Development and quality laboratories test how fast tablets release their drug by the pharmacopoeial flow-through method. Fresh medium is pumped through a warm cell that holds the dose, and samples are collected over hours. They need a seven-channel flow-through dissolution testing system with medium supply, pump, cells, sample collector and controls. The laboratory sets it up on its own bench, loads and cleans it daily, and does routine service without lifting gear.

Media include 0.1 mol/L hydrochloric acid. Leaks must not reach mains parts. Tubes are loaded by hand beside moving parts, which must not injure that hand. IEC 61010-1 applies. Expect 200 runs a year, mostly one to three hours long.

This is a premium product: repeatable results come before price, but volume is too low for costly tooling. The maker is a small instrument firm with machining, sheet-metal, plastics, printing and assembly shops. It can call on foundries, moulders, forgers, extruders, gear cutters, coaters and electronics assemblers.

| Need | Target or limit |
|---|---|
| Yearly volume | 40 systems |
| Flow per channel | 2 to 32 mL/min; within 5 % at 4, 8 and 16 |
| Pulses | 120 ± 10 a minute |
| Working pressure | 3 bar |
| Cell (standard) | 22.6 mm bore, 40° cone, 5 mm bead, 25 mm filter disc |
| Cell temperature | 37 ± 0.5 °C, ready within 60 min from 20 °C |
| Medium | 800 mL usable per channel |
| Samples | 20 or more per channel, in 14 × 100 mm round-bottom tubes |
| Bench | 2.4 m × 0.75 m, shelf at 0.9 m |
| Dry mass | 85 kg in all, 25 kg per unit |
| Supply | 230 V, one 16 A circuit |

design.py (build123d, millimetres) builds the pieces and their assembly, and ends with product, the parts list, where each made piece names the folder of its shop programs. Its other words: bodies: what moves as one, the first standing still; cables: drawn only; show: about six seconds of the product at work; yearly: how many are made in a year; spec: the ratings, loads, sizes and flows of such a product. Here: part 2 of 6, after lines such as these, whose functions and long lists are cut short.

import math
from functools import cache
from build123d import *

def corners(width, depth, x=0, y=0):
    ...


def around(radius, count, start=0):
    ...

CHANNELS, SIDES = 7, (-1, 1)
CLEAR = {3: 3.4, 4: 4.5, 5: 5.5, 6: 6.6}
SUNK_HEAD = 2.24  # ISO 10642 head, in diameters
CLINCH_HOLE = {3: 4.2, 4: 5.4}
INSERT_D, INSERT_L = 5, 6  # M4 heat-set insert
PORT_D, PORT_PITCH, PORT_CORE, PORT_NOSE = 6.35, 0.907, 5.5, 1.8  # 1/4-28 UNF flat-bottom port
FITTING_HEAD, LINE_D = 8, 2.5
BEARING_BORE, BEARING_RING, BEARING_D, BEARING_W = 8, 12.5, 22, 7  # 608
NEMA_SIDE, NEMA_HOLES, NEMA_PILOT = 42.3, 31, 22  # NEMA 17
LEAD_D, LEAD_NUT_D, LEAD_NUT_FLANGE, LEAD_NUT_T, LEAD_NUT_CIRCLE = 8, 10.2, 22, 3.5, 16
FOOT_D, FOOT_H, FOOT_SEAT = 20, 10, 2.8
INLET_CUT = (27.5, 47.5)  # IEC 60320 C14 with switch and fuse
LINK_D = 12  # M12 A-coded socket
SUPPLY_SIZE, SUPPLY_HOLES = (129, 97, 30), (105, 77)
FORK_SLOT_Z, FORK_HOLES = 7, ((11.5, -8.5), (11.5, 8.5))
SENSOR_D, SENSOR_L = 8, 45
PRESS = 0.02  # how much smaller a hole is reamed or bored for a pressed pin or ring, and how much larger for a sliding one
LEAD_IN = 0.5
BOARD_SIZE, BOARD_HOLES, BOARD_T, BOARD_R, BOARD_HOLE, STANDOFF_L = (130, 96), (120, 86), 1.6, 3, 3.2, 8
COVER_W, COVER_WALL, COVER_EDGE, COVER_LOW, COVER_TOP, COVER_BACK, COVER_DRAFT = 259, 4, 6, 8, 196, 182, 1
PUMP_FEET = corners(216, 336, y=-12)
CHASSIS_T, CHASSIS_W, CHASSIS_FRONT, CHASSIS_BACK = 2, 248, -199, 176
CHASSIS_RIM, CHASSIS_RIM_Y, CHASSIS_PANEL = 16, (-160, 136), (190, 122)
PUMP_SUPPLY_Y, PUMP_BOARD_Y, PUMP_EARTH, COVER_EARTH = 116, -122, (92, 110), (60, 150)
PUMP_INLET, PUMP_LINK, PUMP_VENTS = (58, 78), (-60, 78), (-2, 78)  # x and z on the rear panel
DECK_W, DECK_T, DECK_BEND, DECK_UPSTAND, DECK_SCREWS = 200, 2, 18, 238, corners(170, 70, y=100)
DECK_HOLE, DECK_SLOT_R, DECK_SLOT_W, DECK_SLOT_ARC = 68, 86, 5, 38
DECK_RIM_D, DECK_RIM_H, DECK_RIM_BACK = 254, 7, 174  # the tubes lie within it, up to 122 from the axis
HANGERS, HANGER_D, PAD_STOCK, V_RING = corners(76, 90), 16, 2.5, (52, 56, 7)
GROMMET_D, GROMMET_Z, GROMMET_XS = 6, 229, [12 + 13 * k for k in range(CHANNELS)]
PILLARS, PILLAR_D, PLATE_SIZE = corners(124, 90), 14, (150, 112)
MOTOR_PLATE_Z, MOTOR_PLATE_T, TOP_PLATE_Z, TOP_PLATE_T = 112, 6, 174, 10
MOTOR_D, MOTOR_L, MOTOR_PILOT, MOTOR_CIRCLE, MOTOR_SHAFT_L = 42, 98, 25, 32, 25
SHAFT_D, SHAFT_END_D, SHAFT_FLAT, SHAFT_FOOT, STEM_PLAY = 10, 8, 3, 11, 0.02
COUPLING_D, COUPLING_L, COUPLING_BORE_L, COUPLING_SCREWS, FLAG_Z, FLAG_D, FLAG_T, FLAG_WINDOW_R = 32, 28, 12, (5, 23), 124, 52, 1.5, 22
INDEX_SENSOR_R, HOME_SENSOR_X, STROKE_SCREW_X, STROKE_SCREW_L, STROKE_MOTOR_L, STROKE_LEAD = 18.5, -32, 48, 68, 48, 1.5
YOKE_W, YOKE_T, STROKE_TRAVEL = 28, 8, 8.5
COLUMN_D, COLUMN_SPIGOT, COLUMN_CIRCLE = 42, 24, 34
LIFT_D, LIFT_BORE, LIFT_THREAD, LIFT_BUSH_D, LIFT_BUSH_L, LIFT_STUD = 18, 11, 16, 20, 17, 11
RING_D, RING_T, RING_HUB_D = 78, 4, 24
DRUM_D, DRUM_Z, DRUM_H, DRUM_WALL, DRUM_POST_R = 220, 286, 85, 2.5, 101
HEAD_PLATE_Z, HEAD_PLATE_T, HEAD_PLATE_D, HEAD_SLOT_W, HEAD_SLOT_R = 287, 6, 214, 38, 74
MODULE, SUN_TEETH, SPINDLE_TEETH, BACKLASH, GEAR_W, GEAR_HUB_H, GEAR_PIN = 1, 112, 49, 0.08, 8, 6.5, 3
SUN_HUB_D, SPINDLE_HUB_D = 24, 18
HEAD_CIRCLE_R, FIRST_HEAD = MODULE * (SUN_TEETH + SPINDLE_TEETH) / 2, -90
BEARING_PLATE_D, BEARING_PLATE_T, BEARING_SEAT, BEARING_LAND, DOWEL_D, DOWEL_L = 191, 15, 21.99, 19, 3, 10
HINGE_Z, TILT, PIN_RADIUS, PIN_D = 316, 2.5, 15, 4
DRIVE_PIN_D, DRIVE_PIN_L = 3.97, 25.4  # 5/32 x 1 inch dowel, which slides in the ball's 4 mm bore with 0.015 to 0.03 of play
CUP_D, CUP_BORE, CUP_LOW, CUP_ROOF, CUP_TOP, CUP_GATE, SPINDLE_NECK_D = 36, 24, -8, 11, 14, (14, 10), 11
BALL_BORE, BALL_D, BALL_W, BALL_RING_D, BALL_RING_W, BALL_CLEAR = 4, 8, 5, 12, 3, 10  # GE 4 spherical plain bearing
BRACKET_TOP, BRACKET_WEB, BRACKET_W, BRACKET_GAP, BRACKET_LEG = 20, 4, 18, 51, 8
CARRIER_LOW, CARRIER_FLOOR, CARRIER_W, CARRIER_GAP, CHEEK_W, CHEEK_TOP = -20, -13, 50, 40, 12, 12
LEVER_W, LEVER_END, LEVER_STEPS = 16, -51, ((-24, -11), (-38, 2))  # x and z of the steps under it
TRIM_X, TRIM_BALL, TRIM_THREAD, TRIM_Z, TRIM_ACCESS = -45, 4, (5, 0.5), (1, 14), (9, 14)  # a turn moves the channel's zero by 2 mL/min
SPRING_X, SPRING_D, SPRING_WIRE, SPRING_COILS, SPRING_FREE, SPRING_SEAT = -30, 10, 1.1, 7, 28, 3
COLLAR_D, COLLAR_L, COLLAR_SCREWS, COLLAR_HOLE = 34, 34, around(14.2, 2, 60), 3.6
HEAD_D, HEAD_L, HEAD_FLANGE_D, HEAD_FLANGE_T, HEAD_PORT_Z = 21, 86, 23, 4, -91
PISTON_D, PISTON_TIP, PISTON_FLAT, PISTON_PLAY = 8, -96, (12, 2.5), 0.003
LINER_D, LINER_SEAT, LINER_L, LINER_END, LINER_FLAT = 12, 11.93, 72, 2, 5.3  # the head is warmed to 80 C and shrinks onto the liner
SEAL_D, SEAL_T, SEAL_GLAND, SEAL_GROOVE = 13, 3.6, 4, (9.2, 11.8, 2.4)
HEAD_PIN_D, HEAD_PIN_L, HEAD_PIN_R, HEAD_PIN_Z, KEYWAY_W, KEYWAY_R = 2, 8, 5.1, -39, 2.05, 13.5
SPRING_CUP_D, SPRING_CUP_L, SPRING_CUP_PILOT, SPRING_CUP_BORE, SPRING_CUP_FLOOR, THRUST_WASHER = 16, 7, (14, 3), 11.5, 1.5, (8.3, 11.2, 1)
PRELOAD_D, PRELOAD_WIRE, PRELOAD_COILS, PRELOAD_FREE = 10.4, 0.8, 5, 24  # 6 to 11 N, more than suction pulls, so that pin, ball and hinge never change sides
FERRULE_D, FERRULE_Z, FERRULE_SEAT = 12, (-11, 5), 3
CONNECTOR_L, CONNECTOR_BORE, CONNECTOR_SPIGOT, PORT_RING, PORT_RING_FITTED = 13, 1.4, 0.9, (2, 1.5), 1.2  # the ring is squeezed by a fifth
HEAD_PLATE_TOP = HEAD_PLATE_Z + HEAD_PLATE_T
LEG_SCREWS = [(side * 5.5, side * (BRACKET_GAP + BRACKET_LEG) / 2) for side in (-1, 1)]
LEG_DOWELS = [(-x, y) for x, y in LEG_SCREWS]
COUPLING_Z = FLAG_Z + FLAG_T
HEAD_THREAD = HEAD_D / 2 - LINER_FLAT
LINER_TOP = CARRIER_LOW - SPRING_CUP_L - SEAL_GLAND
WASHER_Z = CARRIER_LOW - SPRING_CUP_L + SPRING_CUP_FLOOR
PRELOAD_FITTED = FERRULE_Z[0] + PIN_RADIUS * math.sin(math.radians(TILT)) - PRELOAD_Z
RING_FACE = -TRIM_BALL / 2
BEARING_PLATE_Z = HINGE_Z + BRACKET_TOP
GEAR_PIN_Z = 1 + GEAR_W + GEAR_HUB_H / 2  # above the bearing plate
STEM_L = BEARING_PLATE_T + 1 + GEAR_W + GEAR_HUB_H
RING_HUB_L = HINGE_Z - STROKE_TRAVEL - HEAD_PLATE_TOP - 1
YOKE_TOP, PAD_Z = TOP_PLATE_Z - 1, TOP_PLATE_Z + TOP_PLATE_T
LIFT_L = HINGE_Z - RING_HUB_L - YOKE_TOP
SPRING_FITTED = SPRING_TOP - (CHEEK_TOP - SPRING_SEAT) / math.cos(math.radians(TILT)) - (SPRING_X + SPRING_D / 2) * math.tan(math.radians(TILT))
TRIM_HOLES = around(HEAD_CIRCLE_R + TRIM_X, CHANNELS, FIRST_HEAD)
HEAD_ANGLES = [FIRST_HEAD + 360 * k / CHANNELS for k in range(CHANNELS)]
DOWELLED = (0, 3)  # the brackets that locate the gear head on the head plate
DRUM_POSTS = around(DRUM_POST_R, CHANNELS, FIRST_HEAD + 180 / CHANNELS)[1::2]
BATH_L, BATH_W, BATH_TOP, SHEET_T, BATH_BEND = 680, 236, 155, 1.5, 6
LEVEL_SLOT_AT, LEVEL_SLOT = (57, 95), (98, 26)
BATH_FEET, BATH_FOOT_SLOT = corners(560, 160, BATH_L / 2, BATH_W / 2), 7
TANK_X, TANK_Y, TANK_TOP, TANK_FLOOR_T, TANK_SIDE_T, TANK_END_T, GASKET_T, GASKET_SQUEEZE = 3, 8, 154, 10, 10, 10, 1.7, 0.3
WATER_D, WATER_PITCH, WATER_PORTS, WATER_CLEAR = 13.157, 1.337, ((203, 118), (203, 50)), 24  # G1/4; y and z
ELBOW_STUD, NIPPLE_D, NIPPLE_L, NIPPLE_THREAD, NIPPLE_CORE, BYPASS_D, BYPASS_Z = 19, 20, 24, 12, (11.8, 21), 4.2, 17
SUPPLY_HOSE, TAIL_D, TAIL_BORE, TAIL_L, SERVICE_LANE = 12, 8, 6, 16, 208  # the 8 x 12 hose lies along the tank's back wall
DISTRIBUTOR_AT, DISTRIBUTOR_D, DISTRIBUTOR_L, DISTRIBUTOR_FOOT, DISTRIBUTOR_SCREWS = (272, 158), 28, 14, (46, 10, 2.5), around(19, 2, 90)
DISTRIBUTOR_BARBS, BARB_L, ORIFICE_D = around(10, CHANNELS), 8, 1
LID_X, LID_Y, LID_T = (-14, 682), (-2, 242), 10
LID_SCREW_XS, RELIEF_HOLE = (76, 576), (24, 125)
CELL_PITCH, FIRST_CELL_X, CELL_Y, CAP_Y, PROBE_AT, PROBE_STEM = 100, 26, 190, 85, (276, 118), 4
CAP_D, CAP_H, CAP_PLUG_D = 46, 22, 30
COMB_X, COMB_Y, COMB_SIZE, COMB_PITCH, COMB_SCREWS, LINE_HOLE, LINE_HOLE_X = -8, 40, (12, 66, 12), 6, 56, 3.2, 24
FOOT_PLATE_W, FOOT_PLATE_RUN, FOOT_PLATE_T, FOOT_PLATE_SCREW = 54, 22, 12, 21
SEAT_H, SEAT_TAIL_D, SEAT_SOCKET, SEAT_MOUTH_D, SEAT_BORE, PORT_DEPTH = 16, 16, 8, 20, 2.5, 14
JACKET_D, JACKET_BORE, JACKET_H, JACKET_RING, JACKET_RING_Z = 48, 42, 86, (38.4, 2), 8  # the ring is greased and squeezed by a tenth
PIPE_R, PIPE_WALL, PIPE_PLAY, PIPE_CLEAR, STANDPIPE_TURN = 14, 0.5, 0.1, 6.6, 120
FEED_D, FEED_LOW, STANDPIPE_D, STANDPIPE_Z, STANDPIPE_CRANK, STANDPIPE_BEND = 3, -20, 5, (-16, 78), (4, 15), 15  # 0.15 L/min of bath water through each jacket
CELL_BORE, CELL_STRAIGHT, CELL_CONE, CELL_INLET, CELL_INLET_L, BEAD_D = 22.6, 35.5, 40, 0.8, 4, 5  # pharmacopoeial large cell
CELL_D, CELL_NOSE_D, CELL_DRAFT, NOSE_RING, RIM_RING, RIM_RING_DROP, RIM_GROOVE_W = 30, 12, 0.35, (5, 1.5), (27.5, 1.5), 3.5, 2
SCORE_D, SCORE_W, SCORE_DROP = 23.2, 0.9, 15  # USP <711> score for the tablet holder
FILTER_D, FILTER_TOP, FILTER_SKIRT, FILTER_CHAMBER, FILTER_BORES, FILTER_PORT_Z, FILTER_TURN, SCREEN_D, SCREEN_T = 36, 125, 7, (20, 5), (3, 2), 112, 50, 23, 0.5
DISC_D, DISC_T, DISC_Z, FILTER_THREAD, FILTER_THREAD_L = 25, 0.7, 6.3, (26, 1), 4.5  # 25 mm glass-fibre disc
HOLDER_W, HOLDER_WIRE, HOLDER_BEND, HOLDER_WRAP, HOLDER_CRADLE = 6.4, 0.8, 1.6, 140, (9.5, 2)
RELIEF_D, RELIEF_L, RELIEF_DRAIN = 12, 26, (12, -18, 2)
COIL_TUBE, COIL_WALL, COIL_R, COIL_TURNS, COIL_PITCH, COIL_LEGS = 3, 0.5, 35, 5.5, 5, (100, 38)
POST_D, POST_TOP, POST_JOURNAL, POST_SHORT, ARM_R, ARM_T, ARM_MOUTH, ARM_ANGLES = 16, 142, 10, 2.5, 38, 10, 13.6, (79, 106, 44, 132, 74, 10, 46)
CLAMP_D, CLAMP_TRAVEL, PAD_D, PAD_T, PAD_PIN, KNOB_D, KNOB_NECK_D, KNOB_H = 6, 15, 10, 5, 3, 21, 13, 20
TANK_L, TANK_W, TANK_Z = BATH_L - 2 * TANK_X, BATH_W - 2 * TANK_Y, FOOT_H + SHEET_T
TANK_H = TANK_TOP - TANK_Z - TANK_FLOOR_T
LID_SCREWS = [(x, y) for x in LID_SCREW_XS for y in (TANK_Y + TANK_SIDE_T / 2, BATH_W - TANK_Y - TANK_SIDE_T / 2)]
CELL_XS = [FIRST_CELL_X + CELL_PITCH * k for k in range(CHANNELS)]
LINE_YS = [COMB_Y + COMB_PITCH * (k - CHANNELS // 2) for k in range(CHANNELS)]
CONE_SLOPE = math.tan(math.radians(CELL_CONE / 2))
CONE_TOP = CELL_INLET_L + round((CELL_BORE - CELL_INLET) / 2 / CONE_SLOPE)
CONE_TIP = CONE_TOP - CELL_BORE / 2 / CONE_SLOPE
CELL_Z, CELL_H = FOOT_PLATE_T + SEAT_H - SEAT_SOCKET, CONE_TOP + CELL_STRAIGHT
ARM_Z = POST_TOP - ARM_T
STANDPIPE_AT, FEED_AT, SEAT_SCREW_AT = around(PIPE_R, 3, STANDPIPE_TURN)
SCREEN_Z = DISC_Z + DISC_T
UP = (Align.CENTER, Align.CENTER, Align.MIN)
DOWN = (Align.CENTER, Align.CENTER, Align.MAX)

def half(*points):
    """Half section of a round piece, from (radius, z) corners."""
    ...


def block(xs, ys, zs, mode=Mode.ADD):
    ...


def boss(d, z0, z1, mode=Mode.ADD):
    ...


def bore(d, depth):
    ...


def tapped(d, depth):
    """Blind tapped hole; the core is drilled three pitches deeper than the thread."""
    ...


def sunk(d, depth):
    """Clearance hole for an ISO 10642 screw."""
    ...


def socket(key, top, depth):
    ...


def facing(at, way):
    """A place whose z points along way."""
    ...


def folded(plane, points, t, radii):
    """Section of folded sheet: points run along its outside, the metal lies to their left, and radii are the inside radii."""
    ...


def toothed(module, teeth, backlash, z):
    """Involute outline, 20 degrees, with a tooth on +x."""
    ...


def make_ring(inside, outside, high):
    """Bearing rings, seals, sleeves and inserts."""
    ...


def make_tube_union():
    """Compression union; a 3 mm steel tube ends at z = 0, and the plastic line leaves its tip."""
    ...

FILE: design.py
@cache
def make_pump_chassis():
    side, bend = CHASSIS_W / 2, 2 * CHASSIS_T
    wide, high = CHASSIS_PANEL
    with BuildPart() as chassis:
        block((bend - side, side - bend), (CHASSIS_FRONT, CHASSIS_BACK - bend), (0, CHASSIS_T))
        rims = folded(Plane.XZ.offset(-CHASSIS_RIM_Y[0]), [(-side, CHASSIS_RIM), (-side, 0), (side, 0), (side, CHASSIS_RIM)], CHASSIS_T, [CHASSIS_T] * 2)
        extrude(rims, CHASSIS_RIM_Y[1] - CHASSIS_RIM_Y[0], dir=(0, 1, 0))
        extrude(folded(Plane.YZ, [(CHASSIS_BACK - 20, 0), (CHASSIS_BACK, 0), (CHASSIS_BACK, high - FOOT_H)], CHASSIS_T, [CHASSIS_T]), wide / 2, both=True)
        with Locations((0, 0, CHASSIS_T)):
            for spots, d in ((PUMP_FEET, CLEAR[4]), (corners(*SUPPLY_HOLES, y=PUMP_SUPPLY_Y), CLEAR[3]),
                             (corners(*BOARD_HOLES, y=PUMP_BOARD_Y), CLINCH_HOLE[3]), ([PUMP_EARTH], 4)):
                with Locations(*spots):
                    bore(d, CHASSIS_T)
        with BuildSketch(Plane.XZ.offset(-CHASSIS_BACK)):
            with Locations((PUMP_INLET[0], PUMP_INLET[1] - FOOT_H)):
                RectangleRounded(*INLET_CUT, 1)
            with Locations((PUMP_LINK[0], PUMP_LINK[1] - FOOT_H)):
                Circle(LINK_D / 2 + 0.15)
            with Locations((PUMP_VENTS[0], PUMP_VENTS[1] - FOOT_H)), GridLocations(9, 0, 7, 1):
                SlotOverall(48, 3, rotation=90)
        extrude(amount=CHASSIS_T, mode=Mode.SUBTRACT)
        with BuildSketch():
            with GridLocations(9, 0, 9, 1):
                SlotOverall(60, 3, rotation=90)  # air inlet under the motors
        extrude(amount=CHASSIS_T, mode=Mode.SUBTRACT)
    return chassis.part


@cache
def make_pump_deck():
    """It is the grating of the leak well, and is bedded on silicone behind it, which also seals the screws that it covers."""
    high = DECK_UPSTAND - COVER_TOP
    with BuildPart() as deck:
        extrude(folded(Plane.YZ, [(0, 0), (COVER_BACK, 0), (COVER_BACK, high)], DECK_T, [DECK_BEND]), DECK_W / 2, both=True)
        fillet(deck.edges().filter_by(Axis.Y).group_by(Axis.Z)[-1], 6)
        boss(DECK_RIM_D, 0, DECK_T)
        with BuildSketch():  # the rim, a strip welded on
            for inset, mode in ((0, Mode.ADD), (DECK_T, Mode.SUBTRACT)):
                Circle(DECK_RIM_D / 2 - inset, mode=mode)
                Rectangle(DECK_W - 2 * inset, DECK_RIM_BACK, align=(Align.CENTER, Align.MIN), mode=mode)
        extrude(amount=DECK_RIM_H)
        Hole(DECK_HOLE / 2)
        with BuildSketch():
            for angle in HEAD_ANGLES:
                SlotArc(Edge.make_circle(DECK_SLOT_R, start_angle=angle - DECK_SLOT_ARC / 2, end_angle=angle + DECK_SLOT_ARC / 2), DECK_SLOT_W)
        extrude(amount=DECK_T, mode=Mode.SUBTRACT)
        with Locations(*DECK_SCREWS):
            Hole(CLEAR[3] / 2)
        with Locations(*[facing((x, COVER_BACK, GROMMET_Z - COVER_TOP), (0, 1, 0)) for x in GROMMET_XS]):
            bore(GROMMET_D, DECK_T)
    return deck.part


@cache
def make_grommet(panel):
    with BuildPart() as grommet:
        revolve(half((1.5, -panel - 1.5), (3.5, -panel - 1.5), (4, -panel), (GROMMET_D / 2, -panel), (GROMMET_D / 2, 0), (4.5, 0), (4, 2), (1.5, 2)))
    return grommet.part


@cache
def make_v_ring():
    """It is stretched onto the column, and its lip sheds onto the hub of the well, on z = 0."""
    (body, lip, high), b = V_RING, COLUMN_D / 2 - 0.45
    with BuildPart() as ring:
        revolve(half((b, 2.5), (lip / 2 - 0.6, -0.2), (lip / 2, 0.4), (b + 1.8, 2.6), (body / 2, 2.6), (body / 2, high), (b, high)))
    return ring.part


@cache
def make_upper_pillar():
    high = TOP_PLATE_Z - MOTOR_PLATE_Z - MOTOR_PLATE_T
    with BuildPart() as pillar:
        Cylinder(PILLAR_D / 2, high, align=UP)
        chamfer(pillar.edges().filter_by(GeomType.CIRCLE), 0.5)
        with Locations(FLIP, Pos(0, 0, high)):
            tapped(6, 12)
    return pillar.part


@cache
def make_motor_plate():
    with BuildPart() as plate:
        with BuildSketch():
            RectangleRounded(*PLATE_SIZE, 10)
        extrude(amount=MOTOR_PLATE_T)
        Hole(MOTOR_PILOT / 2 + 0.05)
        with Locations(*PILLARS):
            Hole(CLEAR[6] / 2)
        with Locations((STROKE_SCREW_X, 0)):
            Hole(NEMA_PILOT / 2 + 0.05)
            with Locations(*corners(NEMA_HOLES, NEMA_HOLES)):
                Hole(CLEAR[3] / 2)
        with Locations((HOME_SENSOR_X, 0)):
            Hole(SENSOR_D / 2)
        with Locations(*[(y, -INDEX_SENSOR_R - x) for x, y in FORK_HOLES]):
            Hole(1.5)
        with Locations(*[(x, y, MOTOR_PLATE_T) for x, y in around(MOTOR_CIRCLE / 2, 4, 45)]):
            sunk(4, MOTOR_PLATE_T)
    return plate.part


@cache
def make_top_plate():
    with BuildPart() as plate:
        with BuildSketch():
            RectangleRounded(*PLATE_SIZE, 10)
        extrude(amount=TOP_PLATE_T)
        Hole(COLUMN_SPIGOT / 2)
        with Locations((STROKE_SCREW_X, 0)):
            Hole(6)
        with Locations(*HANGERS):
            Hole(2.5)
        with Locations(*[(x, y, TOP_PLATE_T) for x, y in PILLARS]):
            sunk(6, TOP_PLATE_T)
        with Locations(*[Pos(x, y) * FLIP for x, y in around(COLUMN_CIRCLE / 2, 4, 45)]):
            sunk(4, TOP_PLATE_T)
    return plate.part


@cache
def make_pump_motor():
    with BuildPart() as motor:
        revolve(half((0, -MOTOR_L), (MOTOR_D / 2 - 2, -MOTOR_L), (MOTOR_D / 2, 2 - MOTOR_L), (MOTOR_D / 2, -47), (MOTOR_D / 2 - 0.6, -46), (MOTOR_D / 2, -45),
                     (MOTOR_D / 2, 0), (MOTOR_PILOT / 2, 0), (MOTOR_PILOT / 2, 2.5), (SHAFT_END_D / 2 + 0.05, 2.5), (SHAFT_END_D / 2 + 0.05, -8), (0, -8)))
        with PolarLocations(MOTOR_CIRCLE / 2, 4, 45):
            bore(4, 8)
    return motor.part


@cache
def make_pump_motor_shaft():
    with BuildPart() as shaft:
        boss(SHAFT_END_D, -7.9, MOTOR_SHAFT_L)
        block((SHAFT_FLAT, SHAFT_END_D), (-5, 5), (FLAG_Z - MOTOR_PLATE_Z, MOTOR_SHAFT_L), Mode.SUBTRACT)
    return shaft.part


@cache
def make_coupling():
    """Oldham coupling; the tongues of its hubs are left out."""
    r, b, (low, high) = COUPLING_D / 2, SHAFT_END_D / 2, (COUPLING_BORE_L, COUPLING_L - COUPLING_BORE_L)
    with BuildPart() as coupling:
        revolve(half((0, low), (b, low), (b, 0), (r, 0), (r, low - 2), (r - 1, low - 2), (r - 1, high + 2), (r, high + 2), (r, COUPLING_L),
                     (b + LEAD_IN, COUPLING_L), (b, COUPLING_L - LEAD_IN), (b, high), (0, high)))
        with Locations(*[Pos(r, 0, z) * ALONG_X for z in COUPLING_SCREWS]):
            bore(5, r)
    return coupling.part


@cache
def make_flag_disc():
    with BuildPart() as disc:
        with BuildSketch() as seat:
            Circle(SHAFT_END_D / 2 + 0.05)
            split(bisect_by=Plane.YZ.offset(SHAFT_FLAT + 0.05), keep=Keep.BOTTOM)
        boss(FLAG_D, 0, FLAG_T)
        extrude(seat.sketch, FLAG_T, mode=Mode.SUBTRACT)
        with Locations((0, -FLAG_WINDOW_R)):
            Hole(1.5)  # in the light barrier at the service position
    return disc.part


@cache
def make_drive_shaft():
    r, high = (SHAFT_END_D - STEM_PLAY) / 2, BEARING_PLATE_Z - COUPLING_Z - COUPLING_L
    with BuildPart() as shaft:
        revolve(half((0, -SHAFT_FOOT), (r - 0.5, -SHAFT_FOOT), (r, 0.5 - SHAFT_FOOT), (r, 0), (SHAFT_D / 2, 0), (SHAFT_D / 2, high), (r, high),
                     (r, high + STEM_L - 0.5), (r - 0.5, high + STEM_L), (0, high + STEM_L)))
        block((SHAFT_FLAT, r), (-r, r), (-SHAFT_FOOT, -2), Mode.SUBTRACT)
        with Locations(Pos(0, 0, high + BEARING_PLATE_T + GEAR_PIN_Z) * ALONG_X):
            Hole((GEAR_PIN - PRESS) / 2)
    return shaft.part


@cache
def make_yoke():
    with BuildPart() as yoke:
        with BuildSketch():
            with Locations(((HOME_SENSOR_X + 8 + STROKE_SCREW_X) / 2, 0)):
                SlotCenterToCenter(STROKE_SCREW_X - HOME_SENSOR_X - 8, YOKE_W)
        extrude(amount=-YOKE_T)
        Hole(LIFT_THREAD / 2)
        with Locations((STROKE_SCREW_X, 0)):
            Hole(LEAD_NUT_D / 2 + 0.1)
            with PolarLocations(LEAD_NUT_CIRCLE / 2, 2, 90):
                Hole(1.5)
    return yoke.part


@cache
def make_lift_tube():
    r, t, relief, top = LIFT_D / 2 - 0.02, LIFT_THREAD / 2, LIFT_THREAD / 2 - 0.8, LIFT_L + LIFT_STUD
    with BuildPart() as tube:
        revolve(half((LIFT_BORE / 2, -YOKE_T), (t - 0.7, -YOKE_T), (t, 0.7 - YOKE_T), (t, -2), (relief, -2), (relief, 0), (r - 0.3, 0), (r, 0.3), (r, LIFT_L - 0.3), (r - 0.3, LIFT_L),
                     (relief, LIFT_L), (relief, LIFT_L + 2), (t, LIFT_L + 2), (t, top - 0.7), (t - 0.7, top), (LIFT_BORE / 2, top)))
    return tube.part


@cache
def make_setting_ring():
    hub = RING_HUB_D / 2
    with BuildPart() as ring:
        revolve(half((LIFT_THREAD / 2, -RING_HUB_L), (hub - 0.5, -RING_HUB_L), (hub, 0.5 - RING_HUB_L), (hub, RING_FACE - RING_T), (RING_D / 2, RING_FACE - RING_T),
                     (RING_D / 2, RING_FACE - 0.5), (RING_D / 2 - 0.5, RING_FACE), (LIFT_THREAD / 2, RING_FACE)))
    return ring.part


@cache
def make_column():
    high, r, b = HEAD_PLATE_Z - PAD_Z, COLUMN_SPIGOT / 2 - 0.02, LIFT_BUSH_D / 2
    low, top = -TOP_PLATE_T, high + HEAD_PLATE_T
    with BuildPart() as column:
        revolve(half((b + 0.4, low), (r - 0.5, low), (r, low + 0.5), (r, 0), (COLUMN_D / 2, 0), (COLUMN_D / 2, high), (r, high), (r, top - 0.5), (r - 0.5, top),
                     (b + 0.4, top), (b, top - 0.4), (b, low + 0.4)))
        with PolarLocations(COLUMN_CIRCLE / 2, 4, 45), Locations(FLIP, Pos(0, 0, high)):
            tapped(4, 12)
    return column.part


@cache
def make_head_plate():
    with BuildPart() as plate:
        with BuildSketch() as outline:
            Circle(HEAD_PLATE_D / 2)
            with PolarLocations(HEAD_PLATE_D / 2, CHANNELS, FIRST_HEAD):
                SlotCenterToCenter(HEAD_PLATE_D - 2 * HEAD_SLOT_R, HEAD_SLOT_W, mode=Mode.SUBTRACT)  # open to the rim, so that the heads slide out
            fillet([v for e in outline.edges().filter_by(GeomType.LINE) for v in e.vertices() if math.hypot(v.X, v.Y) > DRUM_POST_R], 3)
            Circle(COLUMN_SPIGOT / 2, mode=Mode.SUBTRACT)
        extrude(amount=HEAD_PLATE_T)
        with Locations(*around(COLUMN_CIRCLE / 2, 4, 45), *DRUM_POSTS):
            Hole(CLEAR[4] / 2)
        with PolarLocations(HEAD_CIRCLE_R, CHANNELS, FIRST_HEAD), Locations(*LEG_SCREWS):
            Hole(2)
        with Locations(*[Rot(0, 0, HEAD_ANGLES[k]) * Pos(HEAD_CIRCLE_R, 0) * Pos(*LEG_DOWELS[0]) for k in DOWELLED]):
            Hole((DOWEL_D + PRESS) / 2)
    return plate.part


@cache
def make_bearing_plate():
    with BuildPart() as plate:
        Cylinder(BEARING_PLATE_D / 2, BEARING_PLATE_T, align=UP)
        with Locations((0, 0), *around(HEAD_CIRCLE_R, CHANNELS, FIRST_HEAD)):
            Hole(BEARING_LAND / 2)
            with Locations(FLIP, Pos(0, 0, BEARING_PLATE_T)):
                bore(BEARING_SEAT, BEARING_W)
                Cone(BEARING_SEAT / 2, BEARING_SEAT / 2 + LEAD_IN, LEAD_IN, align=DOWN, mode=Mode.SUBTRACT)
        with Locations(*TRIM_HOLES):
            Hole(TRIM_ACCESS[0] / 2)
        with PolarLocations(HEAD_CIRCLE_R, CHANNELS, FIRST_HEAD):
            with Locations(*[(x, y, BEARING_PLATE_T) for x, y in LEG_SCREWS]):
                bore(CLEAR[4], BEARING_PLATE_T)
                bore(8, 4)
            with Locations(*LEG_DOWELS):
                Hole((DOWEL_D + PRESS) / 2)
            with Locations(Pos(SPRING_X, 0) * FLIP):
                bore(SPRING_D + 1, SPRING_SEAT)
    return plate.part


def gear(teeth, hub, windows=()):
    top, r = 1 + GEAR_W + GEAR_HUB_H, SHAFT_END_D / 2
    with BuildPart() as wheel:
        extrude(toothed(MODULE, teeth, BACKLASH, 1), GEAR_W, dir=(0, 0, 1))
        revolve(half((0, 0), (BEARING_RING / 2 - 0.25, 0), (BEARING_RING / 2 - 0.25, 1), (hub / 2, 1), (hub / 2, top - 0.5), (hub / 2 - 0.5, top), (0, top)))
        revolve(half((0, 0), (r + 0.3, 0), (r, 0.3), (r, top), (0, top)), mode=Mode.SUBTRACT)
        with Locations(Pos(0, 0, GEAR_PIN_Z) * ALONG_X):
            Hole((GEAR_PIN - PRESS) / 2)
        for window in windows:
            with Locations(window):
                Hole(TRIM_ACCESS[1] / 2)
    return wheel.part


@cache
def make_sun_gear():
    """At the service position its windows let a key down to the trim studs."""
    return gear(SUN_TEETH, SUN_HUB_D, TRIM_HOLES)


@cache
def make_spindle_gear():
    return gear(SPINDLE_TEETH, SPINDLE_HUB_D)


@cache
def make_drum():
    seat, roof = HEAD_PLATE_TOP - DRUM_Z, DRUM_H - DRUM_WALL
    with BuildPart() as drum:
        Cylinder(DRUM_D / 2, DRUM_H, align=UP)
        fillet(drum.edges().group_by(Axis.Z)[-1], 2.5)
        boss(DRUM_D - 2 * DRUM_WALL, 0, roof, Mode.SUBTRACT)
        for x, y in DRUM_POSTS:
            with Locations(Pos(x, y, seat) * Rot(0, 0, math.degrees(math.atan2(y, x)))):
                boss(10, 0, roof - seat + 1)
                block((0, DRUM_D / 2 - DRUM_POST_R - 1), (-1.5, 1.5), (0, roof - seat + 1))
                boss(INSERT_D, 0, INSERT_L + 3, Mode.SUBTRACT)
    return drum.part


@cache
def make_spindle():
    r, top = (SHAFT_END_D - STEM_PLAY) / 2, BRACKET_TOP + STEM_L
    with BuildPart() as spindle:
        revolve(half((0, CUP_ROOF), (CUP_BORE / 2, CUP_ROOF), (CUP_BORE / 2, CUP_LOW), (CUP_D / 2 - 0.5, CUP_LOW), (CUP_D / 2, CUP_LOW + 0.5), (CUP_D / 2, CUP_TOP - 0.5),
                     (CUP_D / 2 - 0.5, CUP_TOP), (SPINDLE_NECK_D / 2, CUP_TOP), (SPINDLE_NECK_D / 2, BRACKET_TOP), (r, BRACKET_TOP), (r, top - 0.5), (r - 0.5, top), (0, top)))
        with Locations(Pos(CUP_D / 2, 0) * ALONG_X):
            bore(BALL_RING_D - 1.5 * PRESS, CUP_D / 2 - PIN_RADIUS + BALL_RING_W / 2)
            bore(BALL_CLEAR, CUP_D / 2)
        with BuildSketch(Plane.YZ):
            with Locations((0, CUP_GATE[1])):
                RectangleRounded(CUP_GATE[0], CUP_D, 3, align=(Align.CENTER, Align.MAX))  # the ferrule leaves through it
        extrude(amount=-CUP_D, mode=Mode.SUBTRACT)
        with Locations(Pos(0, 0, BRACKET_TOP + BEARING_PLATE_T + GEAR_PIN_Z) * ALONG_X):
            Hole((GEAR_PIN - PRESS) / 2)
    return spindle.part


@cache
def make_ball_ring():
    with BuildPart() as ring:
        Cylinder(BALL_RING_D / 2, BALL_RING_W)
        Sphere(BALL_D / 2 + 0.02, mode=Mode.SUBTRACT)
    return ring.part


@cache
def make_ball():
    with BuildPart() as ball:
        Sphere(BALL_D / 2)
        Box(BALL_D, BALL_D, BALL_W, mode=Mode.INTERSECT)
        Hole(BALL_BORE / 2)
    return ball.part


@cache
def make_hinge_bracket():
    low, outside = HEAD_PLATE_TOP - HINGE_Z, BRACKET_GAP / 2 + BRACKET_LEG
    with BuildPart() as bracket:
        with BuildSketch(Plane.YZ) as section:
            with Locations((0, BRACKET_TOP)):
                Rectangle(2 * outside, BRACKET_TOP - low, align=(Align.CENTER, Align.MAX))
            with Locations((0, BRACKET_TOP - BRACKET_WEB)):
                Rectangle(BRACKET_GAP, BRACKET_TOP - low, align=(Align.CENTER, Align.MAX), mode=Mode.SUBTRACT)
            fillet(section.vertices().group_by(Axis.Y)[1], 3.5)
        extrude(amount=BRACKET_W / 2, both=True)
        Hole(BEARING_RING / 2 + 0.5)
        with Locations(*LEG_SCREWS):
            Hole(CLEAR[4] / 2)
        with Locations(*LEG_DOWELS), Locations(Pos(0, 0, BRACKET_TOP), Pos(0, 0, low) * FLIP):
            bore(DOWEL_D - PRESS, DOWEL_L / 2)
        with Locations(Rot(90, 0, 0)):
            Hole((PIN_D - PRESS) / 2)
    return bracket.part


@cache
def make_carrier():
    with BuildPart() as carrier:
        with BuildSketch(Plane.XY.offset(CARRIER_LOW)) as plan:
            Circle(COLLAR_D / 2)
            Rectangle(CHEEK_W, CARRIER_W)
            Rectangle(-LEVER_END, LEVER_W, align=(Align.MAX, Align.CENTER))
            fillet([v for v in plan.vertices() if abs(math.hypot(v.X, v.Y) - COLLAR_D / 2) < 0.01 and v.Y ** 2 > 1], 3.5)
            with Locations((COLLAR_D / 2, 0)):
                SlotCenterToCenter(COLLAR_D, SPRING_CUP_PILOT[0] + 0.05, mode=Mode.SUBTRACT)  # its end centres the head
        extrude(amount=CHEEK_TOP - CARRIER_LOW)
        block((-CARRIER_GAP / 2, CARRIER_GAP / 2), (-CARRIER_GAP / 2, CARRIER_GAP / 2), (CARRIER_FLOOR, CHEEK_TOP), Mode.SUBTRACT)
        for x, z in LEVER_STEPS:
            block((LEVER_END, x), (-LEVER_W, LEVER_W), (CARRIER_LOW, z), Mode.SUBTRACT)
        with Locations(*COLLAR_SCREWS):
            Hole(1.5)
        with Locations((TRIM_X, 0)):
            Hole(TRIM_THREAD[0] / 2)
        with Locations((SPRING_X, 0, CHEEK_TOP)):
            bore(SPRING_D + 1, SPRING_SEAT)
        with Locations(Rot(90, 0, 0)):
            Hole(PIN_D / 2 + 0.015)
    return carrier.part


@cache
def make_trim_stud():
    with BuildPart() as stud:
        Sphere(TRIM_BALL / 2)
        boss(TRIM_THREAD[0], *TRIM_Z)
        socket(2.5, TRIM_Z[1], 3)
    return stud.part


@cache
def make_tilt_spring():
    return make_ring(SPRING_D - 2 * SPRING_WIRE, SPRING_D, SPRING_FITTED)


@cache
def make_piston_spring():
    return make_ring(PRELOAD_D - 2 * PRELOAD_WIRE, PRELOAD_D, PRELOAD_FITTED)


@cache
def make_piston_seal():
    """Its groove faces the liner. The spring in it, which holds each lip 0.2 out against piston and gland, is left out."""
    (inner, outer, deep), b, r = SEAL_GROOVE, PISTON_D / 2, SEAL_D / 2
    with BuildPart() as seal:
        revolve(half((b, 0), (inner / 2, 0), (inner / 2, deep), (outer / 2, deep), (outer / 2, 0), (r, 0), (r, SEAL_T), (b, SEAL_T)))
    return seal.part


@cache
def make_spring_cup():
    """It stands on a step in the head and closes the seal's gland, seats the piston's spring and centres the head in the carrier."""
    r, pilot, b, hole = SPRING_CUP_D / 2 - 0.025, SPRING_CUP_PILOT[0] / 2, SPRING_CUP_BORE / 2, PISTON_D / 2 + 0.3
    low, top = CARRIER_LOW - SPRING_CUP_L, CARRIER_LOW + SPRING_CUP_PILOT[1]
    with BuildPart() as cup:
        revolve(half((hole, low), (r - 0.3, low), (r, low + 0.3), (r, CARRIER_LOW), (pilot, CARRIER_LOW), (pilot, top - 0.3), (pilot - 0.3, top), (b, top), (b, WASHER_Z), (hole, WASHER_Z)))
    return cup.part


@cache
def make_ferrule():
    low, top, r = *FERRULE_Z, FERRULE_D / 2
    with BuildPart() as ferrule:
        revolve(half((0, FERRULE_SEAT), (PISTON_D / 2 + 0.02, FERRULE_SEAT), (PISTON_D / 2 + 0.02, low + 0.3), (PISTON_D / 2 + 0.3, low), (r - 0.3, low), (r, low + 0.3), (r, top - 0.5), (r - 0.5, top), (0, top)))
        with Locations(ALONG_X):
            Hole((DRIVE_PIN_D - PRESS) / 2)
    return ferrule.part


@cache
def make_piston():
    (long, deep), fork = PISTON_FLAT, (DRIVE_PIN_D + PRESS) / 2
    with BuildPart() as piston:
        boss(PISTON_D, PISTON_TIP, FERRULE_SEAT)
        chamfer(piston.edges().filter_by(GeomType.CIRCLE), 0.4)
        block((PISTON_D / 2 - deep, PISTON_D), (-PISTON_D, PISTON_D), (PISTON_TIP, PISTON_TIP + long), Mode.SUBTRACT)  # opens each port for 165 degrees; both are shut only at the dead centres
        block((-PISTON_D, PISTON_D), (-fork, fork), (-fork, FERRULE_SEAT), Mode.SUBTRACT)  # forked over the drive pin, which times the flat
    return piston.part


@cache
def make_liner():
    """Its end is closed, so the pressure stays within the ceramic."""
    low = LINER_TOP - LINER_L
    with BuildPart() as liner:
        boss(LINER_D, low, LINER_TOP)
        chamfer(liner.edges().group_by(Axis.Z)[0], 0.8)
        boss(PISTON_D + PISTON_PLAY, low + LINER_END, LINER_TOP, Mode.SUBTRACT)
        for side in (-1, 1):
            block((-LINER_D, LINER_D), (side * LINER_FLAT, side * LINER_D), (HEAD_PORT_Z - 4, HEAD_PORT_Z + 4), Mode.SUBTRACT)  # the port O-rings seal here
        block((HEAD_PIN_R, LINER_D), (-KEYWAY_W / 2, KEYWAY_W / 2), (low, HEAD_PIN_Z + HEAD_PIN_D), Mode.SUBTRACT)
        with Locations(Pos(0, 0, HEAD_PORT_Z) * Rot(90, 0, 0)):
            Hole(1)
    return liner.part

@cache
def make_pump_head():
    top, low, floor = CARRIER_LOW, CARRIER_LOW - HEAD_L, LINER_TOP - LINER_L
    r, b, cup, step = HEAD_D / 2, LINER_SEAT / 2, SPRING_CUP_D / 2, CARRIER_LOW - SPRING_CUP_L
    with BuildPart() as head:
        revolve(half((0, low), (r - 1, low), (r, low + 1), (r, top - HEAD_FLANGE_T), (HEAD_FLANGE_D / 2, top - HEAD_FLANGE_T), (HEAD_FLANGE_D / 2, top), (cup + 0.3, top),
                     (cup, top - 0.3), (cup, step), (SEAL_D / 2 + 0.3, step), (SEAL_D / 2, step - 0.8), (SEAL_D / 2, LINER_TOP),
                     (b, LINER_TOP), (b, floor + 0.5), (b - 0.115, floor + 0.5), (b - 0.115, floor), (0, floor)))
        with Locations(Pos(0, 0, HEAD_PORT_Z) * Rot(90, 0, 0)):
            Hole(PORT_D / 2)  # 1/4-28 ports, through the whole wall
        with Locations(Pos(r, 0, HEAD_PIN_Z) * ALONG_X):
            bore(HEAD_PIN_D - 0.05, r)  # its pin keys liner and collar, which times the ports
    return head.part


@cache
def make_head_fitting():
    """z counts from the liner's flat. Its spigot carries the O-ring, and its shoulder stops on the head when that is squeezed; the tube has a nut of its own."""
    r, b, spigot, face = FITTING_HEAD / 2, CONNECTOR_BORE / 2, PORT_RING[0] / 2, PORT_RING_FITTED
    with BuildPart() as fitting:
        revolve(half((b, face - CONNECTOR_SPIGOT), (spigot, face - CONNECTOR_SPIGOT), (spigot, face), (PORT_D / 2, face), (PORT_D / 2, HEAD_THREAD), (r, HEAD_THREAD), (r, HEAD_THREAD + 2.5), (3, HEAD_THREAD + 2.5),
                     (3, HEAD_THREAD + 3), (r, HEAD_THREAD + 3), (r, CONNECTOR_L - 1), (3, CONNECTOR_L), (LINE_D / 2, CONNECTOR_L), (LINE_D / 2, HEAD_THREAD), (b, HEAD_THREAD)))
    return fitting.part


@cache
def make_collar():
    r, seat, b = COLLAR_D / 2, -HEAD_FLANGE_T, HEAD_D / 2 + 0.05
    with BuildPart() as collar:  # it seats on the carrier, metal to metal, and holds the head's flange captive
        revolve(half((b, -COLLAR_L), (r - 0.3, -COLLAR_L), (r, 0.3 - COLLAR_L), (r, 0), (HEAD_FLANGE_D / 2 + 0.4, 0), (HEAD_FLANGE_D / 2 + 0.1, -0.3), (HEAD_FLANGE_D / 2 + 0.1, seat), (b, seat)))
        block((0, KEYWAY_R), (-KEYWAY_W / 2, KEYWAY_W / 2), (-COLLAR_L, 0), Mode.SUBTRACT)
        with Locations(*COLLAR_SCREWS):
            Hole(COLLAR_HOLE / 2)
    return collar.part


# ---------------------------------------------------------------- Cell bath

def port(depth):
    """1/4-28 flat-bottom port."""
    bore(PORT_D, depth - PORT_NOSE)
    bore(PORT_CORE, depth)


@cache
def make_bath_shell():
    high = BATH_TOP - FOOT_H
    with BuildPart() as shell:
        extrude(folded(Plane.YZ, [(0, high), (0, 0), (BATH_W, 0), (BATH_W, high)], SHEET_T, [BATH_BEND] * 2), BATH_L, dir=(1, 0, 0))
        with BuildSketch(Plane.XZ):
            with Locations((LEVEL_SLOT_AT[0], LEVEL_SLOT_AT[1] - FOOT_H)):
                SlotOverall(*LEVEL_SLOT, rotation=90)
        extrude(amount=-SHEET_T, mode=Mode.SUBTRACT)
        with BuildSketch():
            with Locations(*BATH_FEET):
                SlotOverall(BATH_FOOT_SLOT, CLEAR[4])  # the warm tank grows along them
        extrude(amount=SHEET_T, mode=Mode.SUBTRACT)
    return shell.part


@cache
def make_bath_end():
    with BuildPart() as end:
        with BuildSketch() as outline:
            with Locations((SHEET_T, TANK_Z)):
                Rectangle(BATH_W - 2 * SHEET_T, BATH_TOP - TANK_Z, align=(Align.MIN, Align.MIN))
            fillet(outline.vertices().group_by(Axis.Y)[0], BATH_BEND)
            with Locations(*WATER_PORTS):
                Circle(WATER_CLEAR / 2, mode=Mode.SUBTRACT)
        extrude(amount=SHEET_T)
    return end.part


@cache
def make_tank_floor():
    with BuildPart() as floor:
        block((TANK_X, BATH_L - TANK_X), (TANK_Y, BATH_W - TANK_Y), (0, TANK_FLOOR_T))
        with Locations(*[Pos(x, y) * FLIP for x, y in BATH_FEET]):
            bore(INSERT_D, INSERT_L + 1)
    return floor.part


@cache
def make_tank_side():
    with BuildPart() as side:
        block((TANK_X, BATH_L - TANK_X), (0, TANK_H), (0, TANK_SIDE_T))
        with Locations(*[facing((x, TANK_H, TANK_SIDE_T / 2), (0, 1, 0)) for x in LID_SCREW_XS]):
            tapped(4, 10)
    return side.part


@cache
def make_tank_end():
    with BuildPart() as end:
        block((TANK_Y + TANK_SIDE_T, BATH_W - TANK_Y - TANK_SIDE_T), (TANK_TOP - TANK_H, TANK_TOP), (0, TANK_END_T))
        with Locations(*WATER_PORTS):
            Hole(WATER_D / 2)
    return end.part


@cache
def make_deck_gasket():
    with BuildPart() as gasket:
        with BuildSketch():
            with Locations((BATH_L / 2, BATH_W / 2)):
                RectangleRounded(TANK_L, TANK_W + 2, 1)
                RectangleRounded(TANK_L - 2 * TANK_END_T, TANK_W - 2 * TANK_SIDE_T - 2, 2, mode=Mode.SUBTRACT)
            with Locations(*LID_SCREWS):
                Circle(CLEAR[4] / 2, mode=Mode.SUBTRACT)
        extrude(amount=GASKET_T + GASKET_SQUEEZE)
    return gasket.part


@cache
def make_bath_deck():
    with BuildPart() as deck:
        with BuildSketch():
            with Locations((sum(LID_X) / 2, sum(LID_Y) / 2)):
                RectangleRounded(LID_X[1] - LID_X[0], LID_Y[1] - LID_Y[0], 2)
        extrude(amount=-LID_T)
        for spots, d in (([(x, CAP_Y) for x in CELL_XS], CAP_PLUG_D), ([(x, CELL_Y) for x in CELL_XS], SEAT_TAIL_D), ([(x, CELL_Y + FOOT_PLATE_SCREW) for x in CELL_XS], CLEAR[5]),
                         ([(x + dx, CELL_Y + dy) for x in CELL_XS for dx, dy in (STANDPIPE_AT, FEED_AT)], PIPE_CLEAR), ([(x + SEAT_SCREW_AT[0], CELL_Y + SEAT_SCREW_AT[1]) for x in CELL_XS], CLEAR[4] - 0.2),
                         ([RELIEF_HOLE, *[(LINE_HOLE_X, y) for y in LINE_YS]], LINE_HOLE), ([PROBE_AT], PROBE_STEM + 0.2), ([(COMB_X, COMB_Y + s * COMB_SCREWS / 2) for s in (-1, 1)], 3)):
            with Locations(*spots):
                Hole(d / 2)
        with Locations(*LID_SCREWS):
            sunk(4, LID_T)
        with Locations(Pos(*DISTRIBUTOR_AT, -LID_T) * FLIP), Locations(*DISTRIBUTOR_SCREWS):
            tapped(3, 6.5)
    return deck.part


@cache
def make_deck_cap():
    r, plug = CAP_D / 2, CAP_PLUG_D / 2 - 0.1
    with BuildPart() as cap:
        revolve(half((0, 1 - LID_T), (plug - 1, 1 - LID_T), (plug, 2 - LID_T), (plug, 0), (r - 0.5, 0), (r, 0.5), (r, CAP_H - 1.5), (r - 1.5, CAP_H), (0, CAP_H)))
    return cap.part


@cache
def make_line_comb():
    with BuildPart() as comb:
        with BuildSketch():
            RectangleRounded(*COMB_SIZE[:2], 2)
        extrude(amount=COMB_SIZE[2])
        with Locations((0, -COMB_SCREWS / 2), (0, COMB_SCREWS / 2)):
            Hole(CLEAR[3] / 2)
        with Locations(*[Pos(0, y - COMB_Y, COMB_SIZE[2] - 4) * ALONG_X for y in LINE_YS]):
            Hole(LINE_HOLE / 2)
    return comb.part


@cache
def make_foot_plate():
    with BuildPart() as plate:
        with BuildSketch():
            with Locations((0, FOOT_PLATE_RUN / 2)):
                SlotCenterToCenter(FOOT_PLATE_RUN, FOOT_PLATE_W, rotation=90)
        extrude(amount=FOOT_PLATE_T)
        for spots, d in (([(0, 0)], SEAT_TAIL_D), ([(0, ARM_R)], 10), ([STANDPIPE_AT, FEED_AT], PIPE_CLEAR), ([SEAT_SCREW_AT], CLEAR[4])):
            with Locations(*spots):
                Hole(d / 2)
        with Locations(Pos(0, FOOT_PLATE_SCREW) * FLIP):
            tapped(5, 7)
    return plate.part


@cache
def make_cell_seat():
    r, tail, floor, nose = JACKET_BORE / 2 - 0.1, SEAT_TAIL_D / 2 - 0.05, SEAT_H - SEAT_SOCKET, CELL_NOSE_D / 2 + 0.1
    low, groove, (g0, g1) = -FOOT_PLATE_T - LID_T, JACKET_RING[0] / 2, (JACKET_RING_Z - 1.3, JACKET_RING_Z + 1.3)
    ring, pocket = NOSE_RING[0] / 2 + NOSE_RING[1], floor - 0.8 * NOSE_RING[1]
    with BuildPart() as seat:
        revolve(half((SEAT_BORE / 2, low), (tail - 0.5, low), (tail, low + 0.5), (tail, 0),
                     (r, 0), (r, g0), (groove, g0), (groove, g1), (r, g1), (r, SEAT_H - 1), (r - 0.6, SEAT_H), (SEAT_MOUTH_D / 2, SEAT_H), (SEAT_MOUTH_D / 2, SEAT_H - 1),
                     (nose, SEAT_H - 3), (nose, floor), (ring, floor), (ring, pocket), (SEAT_BORE / 2, pocket)))
        with Locations(Pos(0, 0, low) * FLIP):
            port(PORT_DEPTH)
        for at, d in ((FEED_AT, FEED_D), (STANDPIPE_AT, STANDPIPE_D)):
            with Locations(at):
                Hole((d + PIPE_PLAY) / 2)
        with Locations(Pos(*SEAT_SCREW_AT) * FLIP):
            tapped(4, 9)
    return seat.part


@cache
def make_feed_pipe():
    """It ends flush with the seat, so the jacket drains when the circulator stops."""
    return make_ring(FEED_D - 2 * PIPE_WALL, FEED_D, FOOT_PLATE_T + SEAT_H - FEED_LOW)


def standpipe_path():
    (low, top), (aside, angle), knee = STANDPIPE_Z, STANDPIPE_CRANK, FOOT_PLATE_T + SEAT_H + 3
    with BuildLine(Plane.XZ, mode=Mode.PRIVATE) as path:
        FilletPolyline((0, low), (0, knee), (aside, knee + aside / math.tan(math.radians(angle))), (aside, top), radius=STANDPIPE_BEND)
    return path.wire()


@cache
def make_standpipe():
    """The jacket's water overflows into it and falls back into the tank."""
    path = standpipe_path()
    with BuildPart() as pipe:
        with BuildSketch(Plane.XY.offset(STANDPIPE_Z[0])):
            Circle(STANDPIPE_D / 2)
            Circle(STANDPIPE_D / 2 - PIPE_WALL, mode=Mode.SUBTRACT)
        sweep(path=path)
    return pipe.part


@cache
def make_jacket():
    r, b = JACKET_D / 2, JACKET_BORE / 2
    with BuildPart() as jacket:
        revolve(half((b + 0.6, 0), (r, 0), (r, JACKET_H - 0.5), (r - 0.5, JACKET_H), (b, JACKET_H), (b, 1.5)))
    return jacket.part


@cache
def make_cell():
    r, b, groove, score = CELL_D / 2, CELL_BORE / 2, RIM_RING[0] / 2, SCORE_D / 2
    (g0, g1), (s0, s1) = ([CELL_H - drop + side * wide / 2 for side in SIDES] for drop, wide in ((RIM_RING_DROP, RIM_GROOVE_W), (SCORE_DROP, SCORE_W)))
    with BuildPart() as cell:
        revolve(half((CELL_INLET / 2, 0), (CELL_NOSE_D / 2 - 0.1, 0), (CELL_NOSE_D / 2, SEAT_SOCKET + 1), (r - CELL_DRAFT, CONE_TOP - 1),
                     (r, g0), (groove, g0), (groove, g1), (r, g1), (r, CELL_H - LEAD_IN), (r - LEAD_IN, CELL_H), (b + LEAD_IN, CELL_H), (b, CELL_H - LEAD_IN),
                     (b, s1), (score, s1), (score, s0), (b, s0), (b, CONE_TOP), (CELL_INLET / 2, CONE_TIP + CELL_INLET / 2 / CONE_SLOPE)))
    return cell.part


@cache
def make_filter_head():
    """z counts from the cell's rim. Its skirt grips the cell's O-ring, so the two are lifted out as one."""
    r, top, side = FILTER_D / 2, FILTER_TOP - CELL_Z - CELL_H, FILTER_PORT_Z - CELL_Z - CELL_H
    skirt, t, core, chamber = CELL_D / 2 + 0.05, FILTER_THREAD[0] / 2, DISC_D / 2 + 0.05, FILTER_CHAMBER[0] / 2
    roof, rise, seat = SCREEN_Z + SCREEN_T + FILTER_CHAMBER[1], FILTER_BORES[0] / 2, SCREEN_D / 2 - 0.04
    with BuildPart() as head:
        revolve(half((skirt + 0.5, -FILTER_SKIRT), (r, -FILTER_SKIRT), (r, top - 2), (r - 2, top), (0, top), (0, side + 1.6 * rise), (rise, side + rise), (rise, roof + 0.6 * (chamber - rise)), (chamber, roof),
                     (chamber, SCREEN_Z + SCREEN_T), (seat, SCREEN_Z + SCREEN_T), (seat, SCREEN_Z), (core, SCREEN_Z), (core, FILTER_THREAD_L), (t, FILTER_THREAD_L), (t, 0), (skirt, 0), (skirt, 1.5 - FILTER_SKIRT)))
        with Locations(Pos(r, 0, side) * ALONG_X):
            port(PORT_DEPTH)
            bore(FILTER_BORES[1], r)
    return head.part


@cache
def make_filter_ring():
    """It pinches the edge of the filter disc against the head and the screen."""
    t, nose, b, low, end = FILTER_THREAD[0] / 2, DISC_D / 2 - 0.2, FILTER_CHAMBER[0] / 2, 0.3, FILTER_THREAD_L - 0.5
    with BuildPart() as ring:
        revolve(half((b, low), (t, low), (t, end), (nose, end), (nose, DISC_Z), (b, DISC_Z)))
        block((-t, t), (-1.25, 1.25), (low, low + 1.2), Mode.SUBTRACT)  # for a coin
    return ring.part


@cache
def make_filter_disc():
    with BuildPart() as disc:
        boss(DISC_D, 0, DISC_T)
    return disc.part


@cache
def make_screen():
    with BuildPart() as screen:
        boss(SCREEN_D, 0, SCREEN_T)
        with GridLocations(4.5, 4.5, 3, 3):
            Box(3.5, 3.5, 2, mode=Mode.SUBTRACT)
    return screen.part


@cache
def make_bead():
    with BuildPart() as bead:
        Sphere(BEAD_D / 2)
    return bead.part


def holder_path():
    """Two arcs that spring into the score, and between them a hairpin with a cradle."""
    r, bar, (wide, deep) = (SCORE_D - HOLDER_WIRE) / 2, HOLDER_W / 2, HOLDER_CRADLE
    knee = math.degrees(math.asin((bar + HOLDER_BEND) / (r - HOLDER_BEND)))
    start, end = (r - HOLDER_BEND) * math.cos(math.radians(knee)), bar + HOLDER_WIRE - r
    with BuildLine(mode=Mode.PRIVATE) as path:
        CenterArc((0, 0), r, knee, HOLDER_WRAP - knee)
        CenterArc((start, bar + HOLDER_BEND), HOLDER_BEND, -90, 90 + knee)
        FilletPolyline(*[(x, bar, z) for x, z in ((start, 0), ((wide + deep) / 2, 0), ((wide - deep) / 2, -deep), ((deep - wide) / 2, -deep), (-(wide + deep) / 2, 0), (end, 0))], radius=HOLDER_BEND)
        mirror(about=Plane.XZ)
        CenterArc((end, 0), bar, 90, 180)
    return path.wire()


@cache
def make_tablet_holder():
    path = holder_path()
    with BuildPart() as holder:
        with BuildSketch(Plane(path @ 0, z_dir=path % 0)):
            Circle(HOLDER_WIRE / 2)
        sweep(path=path)
    return holder.part


@cache
def make_relief_valve():
    """A tube union with a spring-loaded valve on its side, which vents into a drain that runs through along x."""
    reach, y, z = RELIEF_DRAIN
    union = make_tube_union()
    with BuildPart() as valve:
        add(union)
        with Locations(Pos(0, 0, z) * Rot(90, 0, 0)):
            boss(3, 1.6, 6)
            boss(RELIEF_D, 6, RELIEF_L)
        with Locations(Pos(0, y, z) * ALONG_X):
            boss(2.5, -reach, reach)
    return valve.part


@cache
def make_warming_coil():
    """It hangs from its port at the origin, and winds along +x."""
    down, up = COIL_LEGS
    axis = Plane((0, -COIL_R, -down), x_dir=(0, 1, 0), z_dir=(1, 0, 0))
    turns = axis * Edge.make_helix(COIL_PITCH, COIL_PITCH * COIL_TURNS, COIL_R, lefthand=True)
    with BuildPart() as coil:
        with BuildSketch(Plane.XY.offset(-down)):
            Circle(COIL_TUBE / 2)
            Circle(COIL_TUBE / 2 - COIL_WALL, mode=Mode.SUBTRACT)
        sweep(path=turns, is_frenet=True)
        for end, long in zip(coil.faces().filter_by(GeomType.PLANE).sort_by(Axis.X), (down, up)):
            extrude(end, long, dir=(0, 0, 1))
    return coil.part


@cache
def make_post():
    """z counts from the foot plate."""
    r, j, high = POST_D / 2, POST_JOURNAL / 2 - 0.02, ARM_Z - FOOT_PLATE_T
    top, mouth = high + ARM_T - POST_SHORT, SUNK_HEAD * 3 - POST_SHORT
    with BuildPart() as post:
        revolve(half((0, -11), (4, -11), (5, -10), (5, -2.5), (3.9, -2.5), (3.9, 0), (r, 0), (r, high), (j, high), (j, top), (mouth, top), (3, top - mouth + 3), (0, top - mouth + 3)))
        with Locations((0, 0, top)):
            tapped(6, 16)
    return post.part


@cache
def make_clamp_arm():
    with BuildPart() as arm:
        with BuildSketch():
            with Locations((ARM_R / 2, 0)):
                SlotCenterToCenter(ARM_R, POST_D)
        extrude(amount=ARM_T)
        Hole(POST_JOURNAL / 2)
        with Locations((0, 0, ARM_T)):
            Cone(POST_JOURNAL / 2, ARM_MOUTH / 2, (ARM_MOUTH - POST_JOURNAL) / 2, align=DOWN, mode=Mode.SUBTRACT)  # the retaining screw's head stays just clear
        with Locations((ARM_R, 0)):
            Hole(CLAMP_D / 2)
    return arm.part


@cache
def make_clamp_screw():
    """z counts from the arm's underside; the knob is moulded round the hexagon."""
    neck = ARM_T + CLAMP_TRAVEL + 8
    with BuildPart() as screw:
        revolve(half((0, 1.5 - PAD_T), (PAD_PIN / 2 - 0.3, 1.5 - PAD_T), (PAD_PIN / 2, 1.8 - PAD_T), (PAD_PIN / 2, 0), (CLAMP_D / 2, 0), (CLAMP_D / 2, neck), (0, neck)))
        with BuildSketch(Plane.XY.offset(neck)):
            RegularPolygon(4.5, 6, major_radius=False)
        extrude(amount=4)
    return screw.part


@cache
def make_clamp_knob():
    with BuildPart() as knob:
        revolve(half((CLAMP_D / 2, 0), (KNOB_NECK_D / 2 - 0.5, 0), (KNOB_NECK_D / 2, 8), (KNOB_D / 2 - 1, 10), (KNOB_D / 2, KNOB_H - 1), (0, KNOB_H - 1), (0, 8), (CLAMP_D / 2, 8)))
        with Locations((0, 0, 10)), PolarLocations(KNOB_D / 2 + 0.4, 12):
            Cylinder(1.2, KNOB_H, align=UP, mode=Mode.SUBTRACT)
        with Locations((0, 0, -ARM_T - CLAMP_TRAVEL)):
            add(make_clamp_screw(), mode=Mode.SUBTRACT)
        with Locations((0, 0, KNOB_H - 1)):
            add(make_knob_cap(), mode=Mode.SUBTRACT)
    return knob.part


@cache
def make_knob_cap():
    with BuildPart() as cap:
        Cylinder(KNOB_D / 2 - 1, 3.5, align=UP)
        fillet(cap.edges().group_by(Axis.Z)[-1], 2)
        revolve(half((0, 0), (6, 0), (6, -2), (6.6, -2), (6, -4), (0, -4)))
    return cap.part


@cache
def make_clamp_pad():
    r, b = PAD_D / 2, PAD_PIN / 2 - 0.05
    with BuildPart() as pad:
        revolve(half((0, -PAD_T), (r - 0.5, -PAD_T), (r, 0.5 - PAD_T), (r, 0), (b, 0), (b, 1.5 - PAD_T), (0, 1.5 - PAD_T)))
    return pad.part


@cache
def make_probe():
    ribs = [p for k in range(5) for p in ((5.2 - 0.4 * k, 102 + 6 * k), (5.2 - 0.4 * k, 105 + 6 * k), (3.8 - 0.3 * k, 105 + 6 * k), (3.8 - 0.3 * k, 108 + 6 * k))]
    with BuildPart() as probe:
        revolve(half((0, -100), (PROBE_STEM / 2, -98), (PROBE_STEM / 2, 0), (6, 0), (7.5, 4), (7.5, 10), (5.5, 14), (7, 30), (7.5, 88), (5.5, 100), *ribs, (0, 132)))
    return probe.part


def water_stud(length=9):
    boss(WATER_D, -length, 0)
    extrude(Face(Wire.make_polygon([(x, y, 0) for x, y in around(10, 6)])), 7)


@cache
def make_hose_elbow():
    with BuildPart() as elbow:
        water_stud(ELBOW_STUD)
        block((-8, 8), (-8, 8), (7, 27))
        with Locations(Pos(0, 0, 19) * Rot(-90, 0, 0)):
            boss(10, 0, 32)
            boss(7, 0, 32, Mode.SUBTRACT)
        boss(8, -ELBOW_STUD, 24, Mode.SUBTRACT)
    return elbow.part


@cache
def make_inlet_nipple():
    """It screws onto the elbow's stud. Its cross hole lets most of the warm water into the tank, and its tail feeds the distributor."""
    r, t, neck, b, (core, deep), tip = NIPPLE_D / 2, WATER_D / 2, TAIL_D / 2, TAIL_BORE / 2, NIPPLE_CORE, NIPPLE_L + TAIL_L
    with BuildPart() as nipple:
        revolve(half((t, 0), (r - 0.5, 0), (r, 0.5), (r, NIPPLE_L - 0.5), (r - 0.5, NIPPLE_L), (neck, NIPPLE_L), (neck, NIPPLE_L + 6), (neck + 0.7, NIPPLE_L + 6), (neck + 0.7, tip - 6), (neck - 0.2, tip),
                     (b, tip), (b, deep), (core / 2, deep), (core / 2, NIPPLE_THREAD), (t, NIPPLE_THREAD)))
        with Locations(Pos(0, 0, BYPASS_Z) * Rot(90, 0, 0)):
            Hole(BYPASS_D / 2)
    return nipple.part


@cache
def make_distributor():
    """Warm water comes in by the middle tail, and the orifices round it share it among the jackets."""
    (long, wide, thick), wall = DISTRIBUTOR_FOOT, DISTRIBUTOR_L - 3
    with BuildPart() as body:
        with BuildSketch():
            SlotOverall(long, wide, rotation=90)
            with Locations(*DISTRIBUTOR_SCREWS):
                Circle(CLEAR[3] / 2, mode=Mode.SUBTRACT)
        extrude(amount=thick)
        boss(DISTRIBUTOR_D, 0, DISTRIBUTOR_L)
        boss(DISTRIBUTOR_D - 4, thick, wall, Mode.SUBTRACT)
        for spots, d, bore_d, tip in (([(0, 0)], TAIL_D, TAIL_BORE, DISTRIBUTOR_L + TAIL_L), (DISTRIBUTOR_BARBS, FEED_D, ORIFICE_D, DISTRIBUTOR_L + BARB_L)):
            with Locations(*spots):
                boss(d, DISTRIBUTOR_L, tip)
                with Locations((0, 0, tip)):
                    Cone(0.6 * d, d / 2, d, align=DOWN)
                boss(bore_d, wall, tip, Mode.SUBTRACT)
    return body.part


@cache
def make_drain_cock():
    with BuildPart() as cock:
        water_stud()
        boss(18, 7, 28)
        boss(10, 28, 36)
        with Locations(Pos(0, 0, 18) * Rot(-90, 0, 0)):
            boss(8, 0, 13)
            block((-13, 13), (-3, 3), (13, 20))
    return cock.part


@cache
def make_float_switch():
    with BuildPart() as switch:
        water_stud()
        boss(11, -45, -9)
    return switch.part
